**Swivel caster wheel with threaded stem, 75 mm**

**Who it's for**
- Makers of light trolleys, shelving and small cabinets, who fit four per piece. They want a caster that rolls quietly and follows every change of direction.

**Volume and cost**
- 500,000 a year.
- Factory cost of €1.50 at most, packed.

**Must fit**
- Wheel of 75 mm, the trade size customers order by.
- M10 x 1.5 thread (ISO 261), reaching 25 to 35 mm above the mounting face. It goes into a plain tapped leg, or through an 11 mm hole with the customer's nut.
- Tightened to 20 N m with a spanner from the side, under the frame.
- Floor to mounting face: 90 to 115 mm.
- Swivel head round the stem: at most 55 mm across, to hide under frame members.
- Whole caster swings freely inside a 150 mm circle.
- At most 350 g.

**Load and duty**
- 350 N rolling at up to 4 km/h (a 100 kg trolley standing on three wheels).
- 500 N at rest without lasting damage.
- Crosses 3 mm door strips at full load.
- Push of 25 N at most per caster at full load on a hard floor.
- Up-and-down play in the swivel below 0.6 mm, so that it doesn't rattle.

**Environment**
- Indoors, 0 to 40 °C, with occasional wet mopping.
- Must not mark vinyl or wooden floors.
- Hair and thread must not wind up on the axle.

**Who makes it**
- A mid-sized furniture hardware firm with moulding, die casting, machining, welding, stamping, cold forming, heat treatment, plating and assembly. Suppliers offer castings, bearings, rubber goods, turned parts and standard fasteners.

---

**What the floor does to the stem**

The wheel has to sit behind the stem, or it won't follow. The 150 mm circle allows a trail of 75 − 37.5 = 37.5 mm. A long trail gives the floor's side friction more lever to turn the fork, but it also tips the swivel harder. I take 28 mm. The caster then sweeps 2 × (28 + 37.5) = 131 mm, and 350 N tips the head with 9.8 N m.

A 3 mm door strip is worse. To climb it, a 75 mm wheel needs a push of 0.43 times its load, or 149 N. This acts at the axle, 68.5 mm below the mounting face. Together with the trail that makes 10.2 + 9.8 = 20 N m at the stem. This case settles the head. For steady rolling I work with 400 N, to leave some margin.

**Keeping a tipped head on its bearings**

The obvious swivel is one ring of balls under the load. But the load acts 28 mm off the axis, so a single ring stays seated only if its radius is larger than that. It would be over 56 mm across before adding balls and a cover, and the head may be 55. A rubbing washer could hold the other side down, but at 350 N it would slide under about 140 N at its edge, and its wear would become rattle.

So I use two rings of 5 mm balls, one above the fork's crown and one below. The upper has 20 balls on a 32.4 mm circle, the lower 16 on 26 mm. Both are full rings with a pitch of 5.07 mm, so they need no cages. Bought bearings would be smoother, but the cost aim rules them out: loose balls can run in grooves pressed into sheet that I need anyway.

The different circles let one 2 mm sheet carry both tracks side by side, the upper groove outside and the lower one inside. Their centres lie 7.2 mm apart, which is two groove radii of 2.6 plus the sheet. The cap over the crown comes to 49 mm.

With the rings taken as point supports, the upper one carries 562 N at 400 N standing. I estimate 350 N on the worst ball and 2,240 MPa in its groove. Soft steel would dent, so cap, fork and retainer are drawn from DC01 and carbonitrided all over, with no masking.

**Play**

The cap and retainer are clamped together on the stem, and the retainer's raised centre passes through the crown to reach the cap. Their depths and the crown's set the play, nominally 0.25 mm. Each pressing is coined to 0.05 mm at its grooves. With 0.05 for distortion in the quench, the play lies between 0.05 and 0.45 mm.

**One stem for thread and pivot**

A separate kingpin and screw would need a joint exactly where the bending is highest, so the stem is one piece of 20MnB4, a boron steel for bolts. At this volume it is cold headed; turned from hexagon bar, nearly half the steel would become swarf. It is then quenched and tempered to the strength of an 8.8 bolt, and an induction coil softens only its tail again for riveting; the relief under the thread, 14 mm further up, stays hard. The tail is spread over under the retainer by orbital riveting, which doesn't swell the 9 mm shank in the 9.1 mm holes. On the strip, the cap and retainer prise round the collar's edge, 7 mm out, and pull the shank with about 2.3 kN. Over 63.6 mm² that is 36 MPa, which even the softened steel bears easily.

Tightening to 20 N m gives roughly 10 kN. A 13 mm seat central round an 11 mm hole starts to open at 10 kN × (13² + 11²)/(8 × 13) = 28 N m, against the 20 needed. An 8.2 mm relief under the thread lets the collar seat on a plain tapped hole. On a flat seat the relief's 0.8 mm root radius would touch the hole's sharp edge first, so the seat is hollowed round it, 0.8 mm deep and 11 mm across. That leaves the same ring in contact as an 11 mm hole does. The collar stands in a dish in the cap, which saves height, and is tall enough to leave 9 mm between the cap's ridge and the frame. With 5 mm less, only a thin 3 mm spanner would go in.

**Fork**

A die-cast fork would need separate hard tracks. Legs welded to a crown add a joint and distort the grooves. One drawn sheet does it all: crown, skirt, a ledge over the wheel, and two legs 28 mm apart inside. The axle holes are pierced in line after forming.

**A wheel the nut can't pinch**

Two ball bearings would roll most easily, but cost decides against them. A plain polypropylene bore on a greased steel sleeve sees 400/(10.8 × 25.5) = 1.5 MPa. With a friction of 0.15 it costs 0.15 × 400 × 5.4/37.5 = 8.6 N of push, which the 25 N limit allows.

The sleeve is 26.1 mm between its shoulders and the hub 25.5. The nut therefore clamps steel on steel, and the wheel keeps 0.6 mm of side float. Domed guards sit between sleeve and legs, and their rims dip 1.15 mm into the wheel's recess to keep hair out. This stack measures 27.7 mm, so it slides between the legs with 0.3 to spare, and the nut draws them in.

The bolt is a standard M6 x 40 with a nylon-insert lock nut. It ends 1 mm beyond the nut; a 35 would have only 3 mm in it.

The wheel's core is moulded. Its rim alone is about 17 cm³, which is 15 g in polypropylene and 110 g in die-cast zinc. Zinc would take the caster past 350 g.

A one-piece hard wheel is cheapest, but it would be loud and could mark floors. I mould a thermoplastic rubber tread over the core, 6.5 mm deep over a central rib. The melt runs through 24 holes in that rib, so the tread's hold doesn't depend on adhesion. The thick tread takes about two minutes a shot, or some 16,700 cavity-hours a year, so this mould needs several cavities.

**Building it upside down**

The stem stands thread-down. On it go the cap, grease and upper balls, then the fork, grease and lower balls, then the retainer, and the tail is riveted. Drag and play are tried here. The sleeve goes into the wheel, a guard on each end, and the set slides between the legs. Bolt and nut close it at 5 N m. All steel pieces but the balls are zinc plated beforehand, and the stem's thread then gets its locking coat.

**Against the brief**

- Wheel 75 mm, thread M10 x 1.5 reaching 30 mm (25 to 35): met, and a tapped leg needs no chamfer.
- Mounting face at 106 mm (90 to 115), head 49 mm (at most 55), swing circle 131 mm (at most 150): met.
- Mass about 300 g (at most 350): met.
- Play 0.05 to 0.45 mm (below 0.6): met by calculation when new; what bedding in adds has to be measured.
- 350 N rolling at 4 km/h: not shown. The bore makes up to 8.6 N × 1.11 m/s = 9.6 W of heat, and how warm the polypropylene gets has to be worked out; life to be tested.
- 500 N at rest: to be tested. I expect the steel under the worst ball to come near yield at about 600 N.
- 3 mm strips: in a tapped leg the tightened seat stays closed by calculation, if the thread's lock hardly drags. In an 11 mm hole the stem can stand 0.5 mm off centre, where the seat opens sooner. How soon must be worked out; if below 20 N m, the collar needs a wider seat. For the upper balls a strip equals about 560 N standing, so the grooves may bed in slightly. To be tested.
- Push: 8.6 N in the bore plus an estimated 5 to 10 N in the tread; to be tested.
- 20 N m by spanner: met. An ordinary 14 mm open spanner, about 7 mm thick, goes into the 9 mm under a wide frame.
- Floor marking and hair: to be tested.
- Mopping: the steel is plated, but the cap's rim shields the upper track without sealing it. To be tested.
- 0 to 40 °C: open. Polypropylene turns brittle near 0 °C and creeps faster when warm, so its grade has to be chosen and tried at both ends.
- Quiet rolling and following: to be tested.
- €1.50: not costed, which has to be done before release. Loose balls, pressed tracks, the headed stem and the plain wheel bore serve it; the stem's heat treatment and coat work against it.

The stem is the main danger. A 10 mm sill at full load gives about 32 N m, which opens the seat. If the stem is left loose, the relief takes all of that over 54 mm³, or about 590 MPa, and plain rolling gives it 9.8 N m, or 181 MPa, again and again. Unhardened C10C would bend under the first and tire under the second, and the trolley would drop. The tempered boron steel yields at 640 MPa, which leaves little to spare on a sill. So the thread is also locked against loosening, by a dry adhesive coat that sets after tightening. It covers the whole thread, as the customer's nut may stand anywhere on it. A nylon patch could drag too much: at 6 N m the seat would open at 28 × 14/20 = 19.6 N m, on a mere door strip. Whether a sill can still bend the stem, a loose stem's life and the coat's own drag, which takes from the seat's clamping, have to be tested. A slanting kerb blow can bend the fork from an estimated 700 N. The buyer must be asked whether trolleys meet such sills and kerbs; if so, the seat must be wider and the fork's sheet thicker than 2 mm.

No caster should be released until the stem and its coat have passed these tests.

design.py (build123d, millimetres) builds the pieces and their assembly, and ends with product, the parts list, where each made piece names the folder of its shop programs. Its other words: bodies: what moves as one, the first standing still; joins: how the copies of a body hold; joints: a tree, each at 0 in the pose drawn; rolls: how it runs on the floor; order: each copy with the way it comes from, and how far; show: about six seconds of the product at work; stands: false if it is held, hung or bolted down; mounted: what a wall, door or bench holds; set: formed after fitting; along: threaded on before the wire is fixed; part_of: the larger machine; carries: the load of its use; yearly: how many are made in a year; spec: the ratings, loads, sizes and flows of such a product.

FILE: design.py
"""Swivel caster with a threaded stem, wheel 75 x 21."""
from math import asin, atan2, cos, hypot, radians, sin, sqrt, tan

from build123d import *


# Layout: the stem stands on the z axis, and the wheel trails toward -x
WHEEL_D, WHEEL_W, TRAIL, SWIVEL_HEIGHT = 75, 21, 28, 95

# Levels (_Z) of stem, cap, retainer and fork count from the face where the collar clamps the cap
SEAT_Z, RIM_Z, LEDGE_Z = 11, -6, -8.5
AXLE_Z = WHEEL_D / 2 - SWIVEL_HEIGHT

# Swivel: two full rings of loose balls, each between two greased grooves
BALL_D, TRACK_R = 5, 2.6
UPPER_R, UPPER_Z, UPPER_N = 16.2, -2.5, 20
LOWER_R, LOWER_N = 13, 16
PLAY = 0.25  # end play; cap, crown and retainer are each coined to 0.05 at their grooves, whatever the strip's thickness
TRACK_OFF, FLANK_LAND = TRACK_R - BALL_D / 2, 0.1

# Stem: thread M10 x 1.5 (ISO 261), tightened to 20 N m by the collar with an ordinary open spanner of 14
THREAD_D, PITCH, THREAD_L = 10, 1.5, 30
TIP_CHAMFER, DIMPLE_D, DIMPLE_H = 0.8, 6.5, 0.5
NECK_D, NECK_R, HOLLOW_D = 8.2, 0.8, 11  # the hollow sinks the neck's root radius below the seat
COLLAR_AF, COLLAR_H, SEAT_D, HEX_LAND = 14, 10, 13, 0.1
SHANK_D, SHANK_HOLE, RIVET_D, RIVET_H = 9, 9.1, 12, 2.4

# Cap and retainer
RACE_T = 2
CAP_D, DISH_R, DISH_BEND = 49, 11, 2
CREASE, CREASE_BEND = (21.2, 0.3), 1
SHOULDER, SHOULDER_BEND = (21.1, -3.8), 3
RETAINER_D, HAT_R, HAT_BEND, LIP_R, LIP_Z = 34.5, 6.7, 3, 17, -9.9

# Fork
FORK_T, FORK_W = 2, 32
HORN_D, HORN_BEND, HORN_BLEND, LEDGE_BEND = 43, 3, 5, 3.5
EYE_R, EYE_BACK, EYE_FRONT = 9, 174, -31  # a leg's round end, and the angles at which its edges leave it
HEEL, LEDGE_LIP = (-32, LEDGE_Z - LEDGE_BEND), 2  # top of a leg's back edge
NOSE, NOSE_RISE, FRONT_R = (13.5, -15.5), 4, 220  # top of its front edge
CROWN_HOLE, AXLE_HOLE = 22, 6.4
WELL_R, WELL_BEND, WELL_RISE = 6, 2, 4.6  # the crown sinks inside the lower groove, and is pierced on that slope
FOOT_Z = AXLE_Z - 2 * EYE_R

# Centres of the crown's grooves and of its outer bend: each curve runs straight on into the next
UPPER_GROOVE_Z = UPPER_Z + TRACK_OFF
LOWER_GROOVE_Z = UPPER_GROOVE_Z - sqrt((2 * TRACK_R + FORK_T) ** 2 + FLANK_LAND ** 2 - (UPPER_R - LOWER_R) ** 2)
BROW_R = HORN_D / 2 - HORN_BEND
BROW_Z = UPPER_GROOVE_Z - sqrt((TRACK_R + HORN_BEND) ** 2 + FLANK_LAND ** 2 - (BROW_R - UPPER_R) ** 2)
LOWER_Z = LOWER_GROOVE_Z + TRACK_OFF - PLAY

# Axle: bolt ISO 4017 M6 x 40, lock nut ISO 10511 M6, tightened to 5 N m
BOLT_D, BOLT_AF, NUT_H, NUT_HEX, NUT_RING, NUT_R = 6, 10, 7, 5.2, 9.4, 0.8
BOLT_L, BOLT_HEAD = 40, 4
GUARD_D, GUARD_H = 31.5, 4.5
GUARD_T, GUARD_FLAT, GUARD_HOLE = 0.8, 17, 8.1
GUARD_DOME, GUARD_BEND, GUARD_DROP = 10, 2.2, 1.2
SLEEVE_D, SLEEVE_BORE, SLEEVE_CHAMFER, SPIGOT_D, SPIGOT_L = 10.8, 6.3, 0.2, 8, 0.7
ENTRY = 0.3  # room to slide wheel and guards in between the legs, which the nut then draws shut
SLEEVE_L = FORK_W - 2 * FORK_T - ENTRY - 2 * GUARD_T  # between its shoulders

# Wheel core
CORE_D, RECESS_D, DRAFT = 53, 38, 1
WEB_T, ROOT_R = 3.6, 0.7
BORE_D, HUB_D, FLOAT = 11, 16.5, 0.6
HUB_L = SLEEVE_L - FLOAT
SPOKE_N, SPOKE_T, SPOKE_Z = 12, 2.1, 11
POCKET_L, POCKET_W, POCKET_FLOOR = 10, 3, 2.6  # they core the rim out from its far side
RIB_D, RIB_R, KEY_N, KEY_D, KEY_R = 62, 1.2, 24, 2, 28.5  # a low rib, through whose holes the tread locks

# Tread: two sunk bands of staggered pips, between a seam rib and smooth shoulders
CROWN_FALL, EDGE_R, SEAM_W, BAND_Z = 0.7, 2, 1.2, 7.8
PIP_D, PIP_H, PIP_SINK, PIP_SLOPE = 2.2, 0.25, 0.1, 25
PIP_N, PIP_ROWS = 80, (2, 4.2, 6.4)

# Sections of the round pressings, from the axis outward: centre (r, z) and radius of each bend on the upper face.
# A positive radius is a ridge, a negative one a hollow, and 0 an end.
CAP_BENDS = [(0, 0, 0),
             (DISH_R, DISH_BEND, -DISH_BEND),
             (UPPER_R, UPPER_Z - TRACK_OFF, TRACK_R + RACE_T),
             (*CREASE, -CREASE_BEND),
             (*SHOULDER, SHOULDER_BEND),
             (CAP_D / 2, RIM_Z, 0)]
CROWN_BENDS = [(0, LOWER_GROOVE_Z + WELL_RISE - WELL_BEND, 0),
               (WELL_R, LOWER_GROOVE_Z + WELL_RISE, -WELL_BEND),
               (LOWER_R, LOWER_GROOVE_Z, TRACK_R + FORK_T),
               (UPPER_R, UPPER_GROOVE_Z, -TRACK_R),
               (BROW_R, BROW_Z, HORN_BEND),
               (HORN_D / 2, FOOT_Z, 0)]
RETAINER_BENDS = [(0, -RACE_T, 0),
                  (HAT_R, -RACE_T - HAT_BEND, HAT_BEND),
                  (LOWER_R, LOWER_Z + TRACK_OFF, -TRACK_R),
                  (LIP_R, LIP_Z - HAT_BEND, HAT_BEND),
                  (RETAINER_D / 2, LIP_Z, 0)]
GUARD_BENDS = [(0, 0, 0),
               (GUARD_FLAT / 2, -GUARD_DOME, GUARD_DOME),
               (GUARD_D / 2 - GUARD_BEND, -GUARD_DROP - GUARD_BEND, GUARD_BEND),
               (GUARD_D / 2, -GUARD_H, 0)]


def pressed_line(bends, inset=0):
    """Straights laid tangent to the bends and joined by arcs; inset goes down into the sheet."""
    straights = []
    for (r0, z0, a), (r1, z1, b) in zip(bends, bends[1:]):
        slope = atan2(z1 - z0, r1 - r0) + asin((b - a) / hypot(r1 - r0, z1 - z0))
        up = Vector(-sin(slope), cos(slope))
        straights.append(Edge.make_line(Vector(r0, z0) + up * (a - inset), Vector(r1, z1) + up * (b - inset)))
    arcs = [Edge.make_tangent_arc(p @ 1, p % 1, q @ 0) for p, q in zip(straights, straights[1:])]
    return Wire(straights + arcs)


def pressing(bends, thickness, hole):
    """A round pressing of even thickness, pierced in the middle."""
    top, under = pressed_line(bends), pressed_line(bends, thickness)
    with BuildPart() as sheet:
        with BuildSketch(Plane.XZ):
            with BuildLine():
                add([top, under])
                Line(top @ 0, under @ 0)
                Line(top @ 1, under @ 1)
            make_face()
        revolve(axis=Axis.Z)
        with Locations((0, 0, bends[0][1])):
            Hole(hole / 2, thickness)
    return sheet.part


def hexagon(across_flats, height):
    """A hexagon on z = 0, its corners chamfered at 30 degrees."""
    edge_r, reach = across_flats / 2 - HEX_LAND, height / 2 / tan(radians(30))
    with BuildPart() as head:
        with BuildSketch():
            RegularPolygon(across_flats / 2, 6, major_radius=False)
        extrude(amount=height)
        with BuildSketch(Plane.XZ):
            Polygon((0, 0), (edge_r, 0), (edge_r + reach, height / 2), (edge_r, height), (0, height), align=None)
        revolve(axis=Axis.Z, mode=Mode.INTERSECT)
    return head.part


def make_stem(riveted=True):
    """Threaded stem and kingpin in one. Orbital riveting spreads its plain tail into the head without swelling the shank."""
    grip_z, root_z, neck_z, tip_z = -2 * RACE_T, SEAT_Z - NECK_R, SEAT_Z + PITCH, SEAT_Z + THREAD_L
    with BuildPart() as stem:
        add(hexagon(COLLAR_AF, COLLAR_H))
        with BuildSketch(Plane.XZ) as section:
            Polygon((0, grip_z), (SHANK_D / 2, grip_z), (SHANK_D / 2, 0), (SEAT_D / 2, 0), (SEAT_D / 2, SEAT_Z),
                    (HOLLOW_D / 2, SEAT_Z), (HOLLOW_D / 2, root_z), (NECK_D / 2, root_z),
                    (NECK_D / 2, neck_z), (THREAD_D / 2, neck_z + (THREAD_D - NECK_D) / 2),
                    (THREAD_D / 2, tip_z - TIP_CHAMFER), (THREAD_D / 2 - TIP_CHAMFER, tip_z),
                    (DIMPLE_D / 2, tip_z), (0, tip_z - DIMPLE_H), align=None)
            fillet(section.vertices().sort_by_distance((NECK_D / 2, root_z))[0], NECK_R)
        revolve(axis=Axis.Z)
        tail_d = RIVET_D if riveted else SHANK_D
        with BuildSketch(Plane.XY.offset(grip_z)):
            Circle(tail_d / 2)
        extrude(amount=-RIVET_H * (RIVET_D / tail_d) ** 2)
        fillet(stem.edges().sort_by(Axis.Z)[0], NECK_R)
    return stem.part


def make_cap():
    """The upper race; its rim, trimmed level, hangs over the fork's crown and shields the track without sealing it."""
    with BuildPart() as cap:
        add(pressing(CAP_BENDS, RACE_T, SHANK_HOLE))
        split(bisect_by=Plane.XY.offset(RIM_Z))
    return cap.part


def make_retainer():
    """The lower race; its hat rises through the crown to the cap, and so sets the swivel's play."""
    return pressing(RETAINER_BENDS, RACE_T, SHANK_HOLE)


def make_guard():
    """Covers the hub against thread and hair, and stops the wheel's side float."""
    return pressing(GUARD_BENDS, GUARD_T, GUARD_HOLE)


def horn():
    """The outside of the fork's drawn form, solid and untrimmed: a round crown that runs out into a channel."""
    crown = pressed_line(CROWN_BENDS)
    with BuildPart() as form:
        with BuildSketch(Plane.YZ):
            with Locations((0, FOOT_Z)):
                channel = Rectangle(FORK_W, LEDGE_Z - FOOT_Z, align=(Align.CENTER, Align.MIN))
            fillet(channel.vertices().group_by(Axis.Y)[-1], LEDGE_BEND)
        extrude(amount=-TRAIL - 2 * EYE_R)
        with BuildSketch(Plane.XZ):
            with BuildLine():
                add(crown)
                Polyline(crown @ 1, (0, FOOT_Z), crown @ 0)
            make_face()
        revolve(axis=Axis.Z)
        fillet(form.edges(Select.NEW).filter_by_position(Axis.Z, AXLE_Z, RIM_Z), HORN_BLEND)
    return form.part


def on_eye(angle):
    return -TRAIL + EYE_R * cos(radians(angle)), AXLE_Z + EYE_R * sin(radians(angle))


def make_fork():
    """Crown with a ball groove on each face, skirt, ledge and legs, of one sheet."""
    with BuildPart() as outline:
        with BuildSketch(Plane.XZ):  # legs and skirt
            with BuildLine():
                ThreePointArc(on_eye(EYE_BACK), on_eye(270), on_eye(EYE_FRONT))
                RadiusArc(on_eye(EYE_FRONT), NOSE, FRONT_R)
                Polyline(NOSE, (HORN_D, NOSE[1] + NOSE_RISE), (HORN_D, SEAT_Z), (HEEL[0], SEAT_Z), HEEL, on_eye(EYE_BACK))
            make_face()
            with Locations((-TRAIL, AXLE_Z)):
                Circle(AXLE_HOLE / 2, mode=Mode.SUBTRACT)
        extrude(amount=HORN_D, both=True)
        with BuildSketch(Plane.XY.offset(HEEL[1])):  # the ledge's rounded lip
            with BuildLine():
                lip = SagittaArc((HEEL[0], FORK_T - FORK_W / 2), (HEEL[0], FORK_W / 2 - FORK_T), LEDGE_LIP)
                Line(lip @ 0, lip @ 1)
            make_face()
        extrude(amount=SEAT_Z - HEEL[1], dir=(0, 0, 1))
    form = horn()
    hollow = offset(form, -FORK_T)
    with BuildPart() as fork:
        add(form)
        add(hollow, mode=Mode.SUBTRACT)
        add(outline.part, mode=Mode.INTERSECT)
        Hole(CROWN_HOLE / 2, -LEDGE_Z + FORK_T)
    return fork.part


def make_sleeve():
    """The wheel's greased journal. Its spigots centre the guards, and the nut clamps these on its shoulders."""
    with BuildPart() as sleeve:
        Cylinder(SLEEVE_D / 2, SLEEVE_L)
        chamfer(sleeve.edges().filter_by(GeomType.CIRCLE), SLEEVE_CHAMFER)
        Cylinder(SPIGOT_D / 2, SLEEVE_L + 2 * SPIGOT_L)
        Hole(SLEEVE_BORE / 2)
    return sleeve.part


def make_core():
    """Hub, web, spokes and a broad rim with a pierced rib; all of it draws along the axis."""
    face_z, hub_z, web_z = WHEEL_W / 2, HUB_L / 2, WEB_T / 2
    lean, rim_r = tan(radians(DRAFT)), (CORE_D + RECESS_D) / 4
    rim_lean = lean * (face_z - web_z)
    with BuildPart() as core:
        with BuildSketch(Plane.XZ) as section:
            Polygon((0, 0), (RIB_D / 2, 0), (RIB_D / 2, web_z), (CORE_D / 2 + rim_lean, web_z),
                    (CORE_D / 2, face_z), (RECESS_D / 2, face_z), (RECESS_D / 2 - rim_lean, web_z),
                    (HUB_D / 2 + lean * (hub_z - web_z), web_z), (HUB_D / 2, hub_z), (0, hub_z), align=None)
            fillet(section.vertices().group_by(Axis.Y)[1].sort_by(Axis.X)[:-1], ROOT_R)
            fillet(section.vertices().group_by(Axis.X)[-1].sort_by(Axis.Y)[-1], RIB_R)
        revolve(axis=Axis.Z)
        inner_r, outer_r = HUB_D / 2 - ROOT_R, RECESS_D / 2 + ROOT_R
        with BuildSketch():
            with PolarLocations(rim_r, SPOKE_N):
                Rectangle(rim_r - BORE_D / 2, SPOKE_T, align=(Align.MAX, Align.CENTER))
        spokes = extrude(amount=SPOKE_Z, taper=DRAFT / 2, mode=Mode.PRIVATE)
        with BuildSketch(Plane.XZ):  # the spokes fall from the hub to the web
            Polygon((inner_r, 0), (outer_r, 0), (inner_r, SPOKE_Z), align=None)
        add(spokes & revolve(axis=Axis.Z, mode=Mode.PRIVATE))
        mirror(about=Plane.XY)
        with BuildSketch(Plane.XY.offset(-face_z)):
            with PolarLocations(rim_r, SPOKE_N, start_angle=180 / SPOKE_N):
                SlotOverall(POCKET_L, POCKET_W, rotation=90)
        extrude(amount=WHEEL_W - POCKET_FLOOR, taper=DRAFT / 2, mode=Mode.SUBTRACT)
        Hole(BORE_D / 2)
        with PolarLocations(KEY_R, KEY_N):
            Hole(KEY_D / 2)
    return core.part


def tread_radius(z):
    """The running face falls away from the seam to the edges."""
    return WHEEL_D / 2 - PIP_H - CROWN_FALL * abs(z) / (WHEEL_W / 2)


def tyre():
    """The tread's smooth outside, solid to the axis."""
    face_z, seam_z = WHEEL_W / 2, SEAM_W / 2
    with BuildPart() as form:
        with BuildSketch(Plane.XZ) as section:
            Polygon((0, 0), (WHEEL_D / 2, 0), (WHEEL_D / 2, seam_z - PIP_H / 2), (tread_radius(seam_z), seam_z),
                    (tread_radius(BAND_Z), BAND_Z), (tread_radius(BAND_Z) + PIP_H, BAND_Z + PIP_H),
                    (tread_radius(face_z) + PIP_H, face_z), (0, face_z), align=None)
            fillet(section.vertices().group_by(Axis.Y)[-1].sort_by(Axis.X)[-1], EDGE_R)
            mirror(about=Plane.XZ)
        revolve(axis=Axis.Z)
    return form.part


def pips(side):
    """The band of pips on one side (1 or -1) of the seam; each row is staggered by half a step."""
    with BuildPart() as pip:
        with BuildSketch(Plane.YZ.offset(-PIP_SINK)):
            RegularPolygon(PIP_D / 2, 6, major_radius=False)
        extrude(amount=PIP_SINK + PIP_H, taper=90 - PIP_SLOPE)
    return [Rot(Z=(k + row / 2 + 0.25) * 360 / PIP_N) * Pos(tread_radius(z), 0, side * z) * pip.part
            for row, z in enumerate(PIP_ROWS) for k in range(PIP_N)]


def make_tread():
    """Moulded over the core, flush with its side faces."""
    grip = pips(1) + pips(-1)
    with BuildPart() as tread:
        add(tyre())
        Cylinder(CORE_D / 2 - ROOT_R, WHEEL_W, mode=Mode.SUBTRACT)
        add(make_core(), mode=Mode.SUBTRACT)
        add(grip)
    return tread.part


def make_ball():
    with BuildPart() as ball:
        Sphere(BALL_D / 2)
    return ball.part


def make_bolt():
    with BuildPart() as bolt:
        Cylinder(BOLT_D / 2, BOLT_L, align=(Align.CENTER, Align.CENTER, Align.MAX))
        chamfer(bolt.edges().sort_by(Axis.Z)[0], BOLT_D / 10)
        add(hexagon(BOLT_AF, BOLT_HEAD))
    return bolt.part


def make_nut():
    # The nylon insert is drawn as part of the nut
    with BuildPart() as nut:
        Cylinder(NUT_RING / 2, NUT_H, align=(Align.CENTER, Align.CENTER, Align.MIN))
        fillet(nut.edges().sort_by(Axis.Z)[-1], NUT_R)
        add(hexagon(BOLT_AF, NUT_HEX))
        Hole(BOLT_D / 2)
    return nut.part


if __name__ == "__main__":
    swivel = Location((0, 0, SWIVEL_HEIGHT))
    near = Location((-TRAIL, 0, WHEEL_D / 2), (90, 0, 0))  # along the axle, toward the nut
    far = Location((-TRAIL, 0, WHEEL_D / 2), (-90, 0, 0))
    ball, guard = make_ball(), make_guard()
    assembly = Compound(children=[
        swivel * Rot(Z=30) * make_stem(),  # Stem-1
        swivel * make_cap(),  # Cap-1
        swivel * make_retainer(),  # Retainer-1
        *[swivel * Pos(Z=UPPER_Z) * place * ball for place in PolarLocations(UPPER_R, UPPER_N)],  # Ball
        *[swivel * Pos(Z=LOWER_Z) * place * ball for place in PolarLocations(LOWER_R, LOWER_N)],  # Ball
        swivel * make_fork(),  # Fork-1
        near * make_core(),  # Wheel core-1
        near * make_tread(),  # Tread-1
        near * make_sleeve(),  # Sleeve-1
        *[side * Pos(Z=SLEEVE_L / 2 + GUARD_T) * guard for side in (near, far)],  # Thread guard
        far * Pos(Z=FORK_W / 2) * make_bolt(),  # Axle bolt-1
        near * Pos(Z=FORK_W / 2) * Rot(Z=-10) * make_nut(),  # Lock nut-1
    ])

UPPER_BALLS = [f"Ball-{k + 1}" for k in range(UPPER_N)]
LOWER_BALLS = [f"Ball-{UPPER_N + k + 1}" for k in range(LOWER_N)]
UP, DOWN, NEAR, FAR = [0, 0, 1], [0, 0, -1], [0, -1, 0], [0, 1, 0]
product = {
    "name": "Swivel caster 75 x 21 with M10 stem",
    "yearly": 500000,
    "pieces": {
        "Stem": {"folder": "stem", "material": "cold-heading steel 20MnB4", "finish": "zinc steel", "set": True},
        "Cap": {"folder": "cap", "material": "steel DC01", "finish": "zinc steel"},
        "Retainer": {"folder": "retainer", "material": "steel DC01", "finish": "zinc steel"},
        "Fork": {"folder": "fork", "material": "steel DC01", "finish": "zinc steel"},
        "Thread guard": {"folder": "guard", "material": "steel DC01", "finish": "zinc steel"},
        "Sleeve": {"folder": "sleeve", "material": "cold-heading steel C10C", "finish": "zinc steel"},
        "Wheel core": {"folder": "core", "material": "PP", "finish": "#8c8a78 plastic"},
        "Tread": {"folder": "tread", "material": "TPE", "finish": "#47636f plastic"},
        "Ball": {"bought": f"BALL {BALL_D}"},
        "Axle bolt": {"bought": f"ISO4017 M{BOLT_D}x{BOLT_L}", "finish": "zinc steel"},
        "Lock nut": {"bought": f"ISO10511 M{BOLT_D}", "finish": "zinc steel"},
    },
    "bodies": {
        "stem": ["Stem-1", "Cap-1", "Retainer-1"],
        "fork": ["Fork-1", "Sleeve-1", "Thread guard-1", "Thread guard-2", "Axle bolt-1", "Lock nut-1"],
        "wheel": ["Wheel core-1", "Tread-1"],
    },
    # The one rivet clamps retainer and cap together against the collar
    "joins": [["Stem-1", "Retainer-1", "stake"], ["Tread-1", "Wheel core-1", "overmould"]],
    "joints": [
        {"name": "swivel", "type": "hinge", "on": "stem", "moves": "fork", "at": [0, 0, SWIVEL_HEIGHT + UPPER_Z], "axis": UP},
        {"name": "spin", "type": "hinge", "on": "fork", "moves": "wheel", "at": [-TRAIL, 0, WHEEL_D / 2], "axis": FAR},
    ],
    # The swivel is built thread-down; the grease on its tracks and on the sleeve is no piece here
    "order": [
        {"put": ["Stem-1"]},
        {"put": ["Cap-1"], "from": DOWN, "travel": 20},
        *[{"put": [ball], "from": DOWN, "travel": 20} for ball in UPPER_BALLS],
        {"put": ["Fork-1"], "from": DOWN, "travel": 20},
        *[{"put": [ball], "from": DOWN, "travel": 70} for ball in LOWER_BALLS],
        {"put": ["Retainer-1"], "from": DOWN, "travel": 70},  # then the stem's tail is riveted
        {"group": "wheel", "steps": [
            {"put": ["Wheel core-1"]},
            {"put": ["Tread-1"], "from": NEAR, "travel": 30},  # it is moulded in place, not slid on
            {"put": ["Sleeve-1"], "from": NEAR, "travel": 30},
            {"put": ["Thread guard-1"], "from": NEAR, "travel": 10},
            {"put": ["Thread guard-2"], "from": FAR, "travel": 10}]},
        {"put": ["@wheel"], "from": DOWN, "travel": 50},
        {"put": ["Axle bolt-1"], "from": FAR, "travel": 45},
        {"put": ["Lock nut-1"], "from": NEAR, "travel": 12},
    ],
    "rolls": {"along": [1, 0, 0], "wheels": [["spin", "Tread-1"]]},
    "show": [{"move": {"roll": 120}, "seconds": 1.8},
             {"move": {"swivel": 360}, "seconds": 2.4},
             {"move": {"roll": 240}, "seconds": 1.8}],
    "carries": [{"on": ["Stem-1"], "newtons": 400}],
    "stands": False, "mounted": ["Stem-1"], "part_of": "trolley",
    "spec": {"size": [TRAIL + WHEEL_D / 2 + CAP_D / 2, CAP_D, SWIVEL_HEIGHT + SEAT_Z + THREAD_L], "grams": 300,
             "mates": [["Stem-1", f"M{THREAD_D}"]],
             "loads": [{"on": "Tread-1", "newtons": 400, "way": UP, "at": [-TRAIL, 0, 0]}]},
}
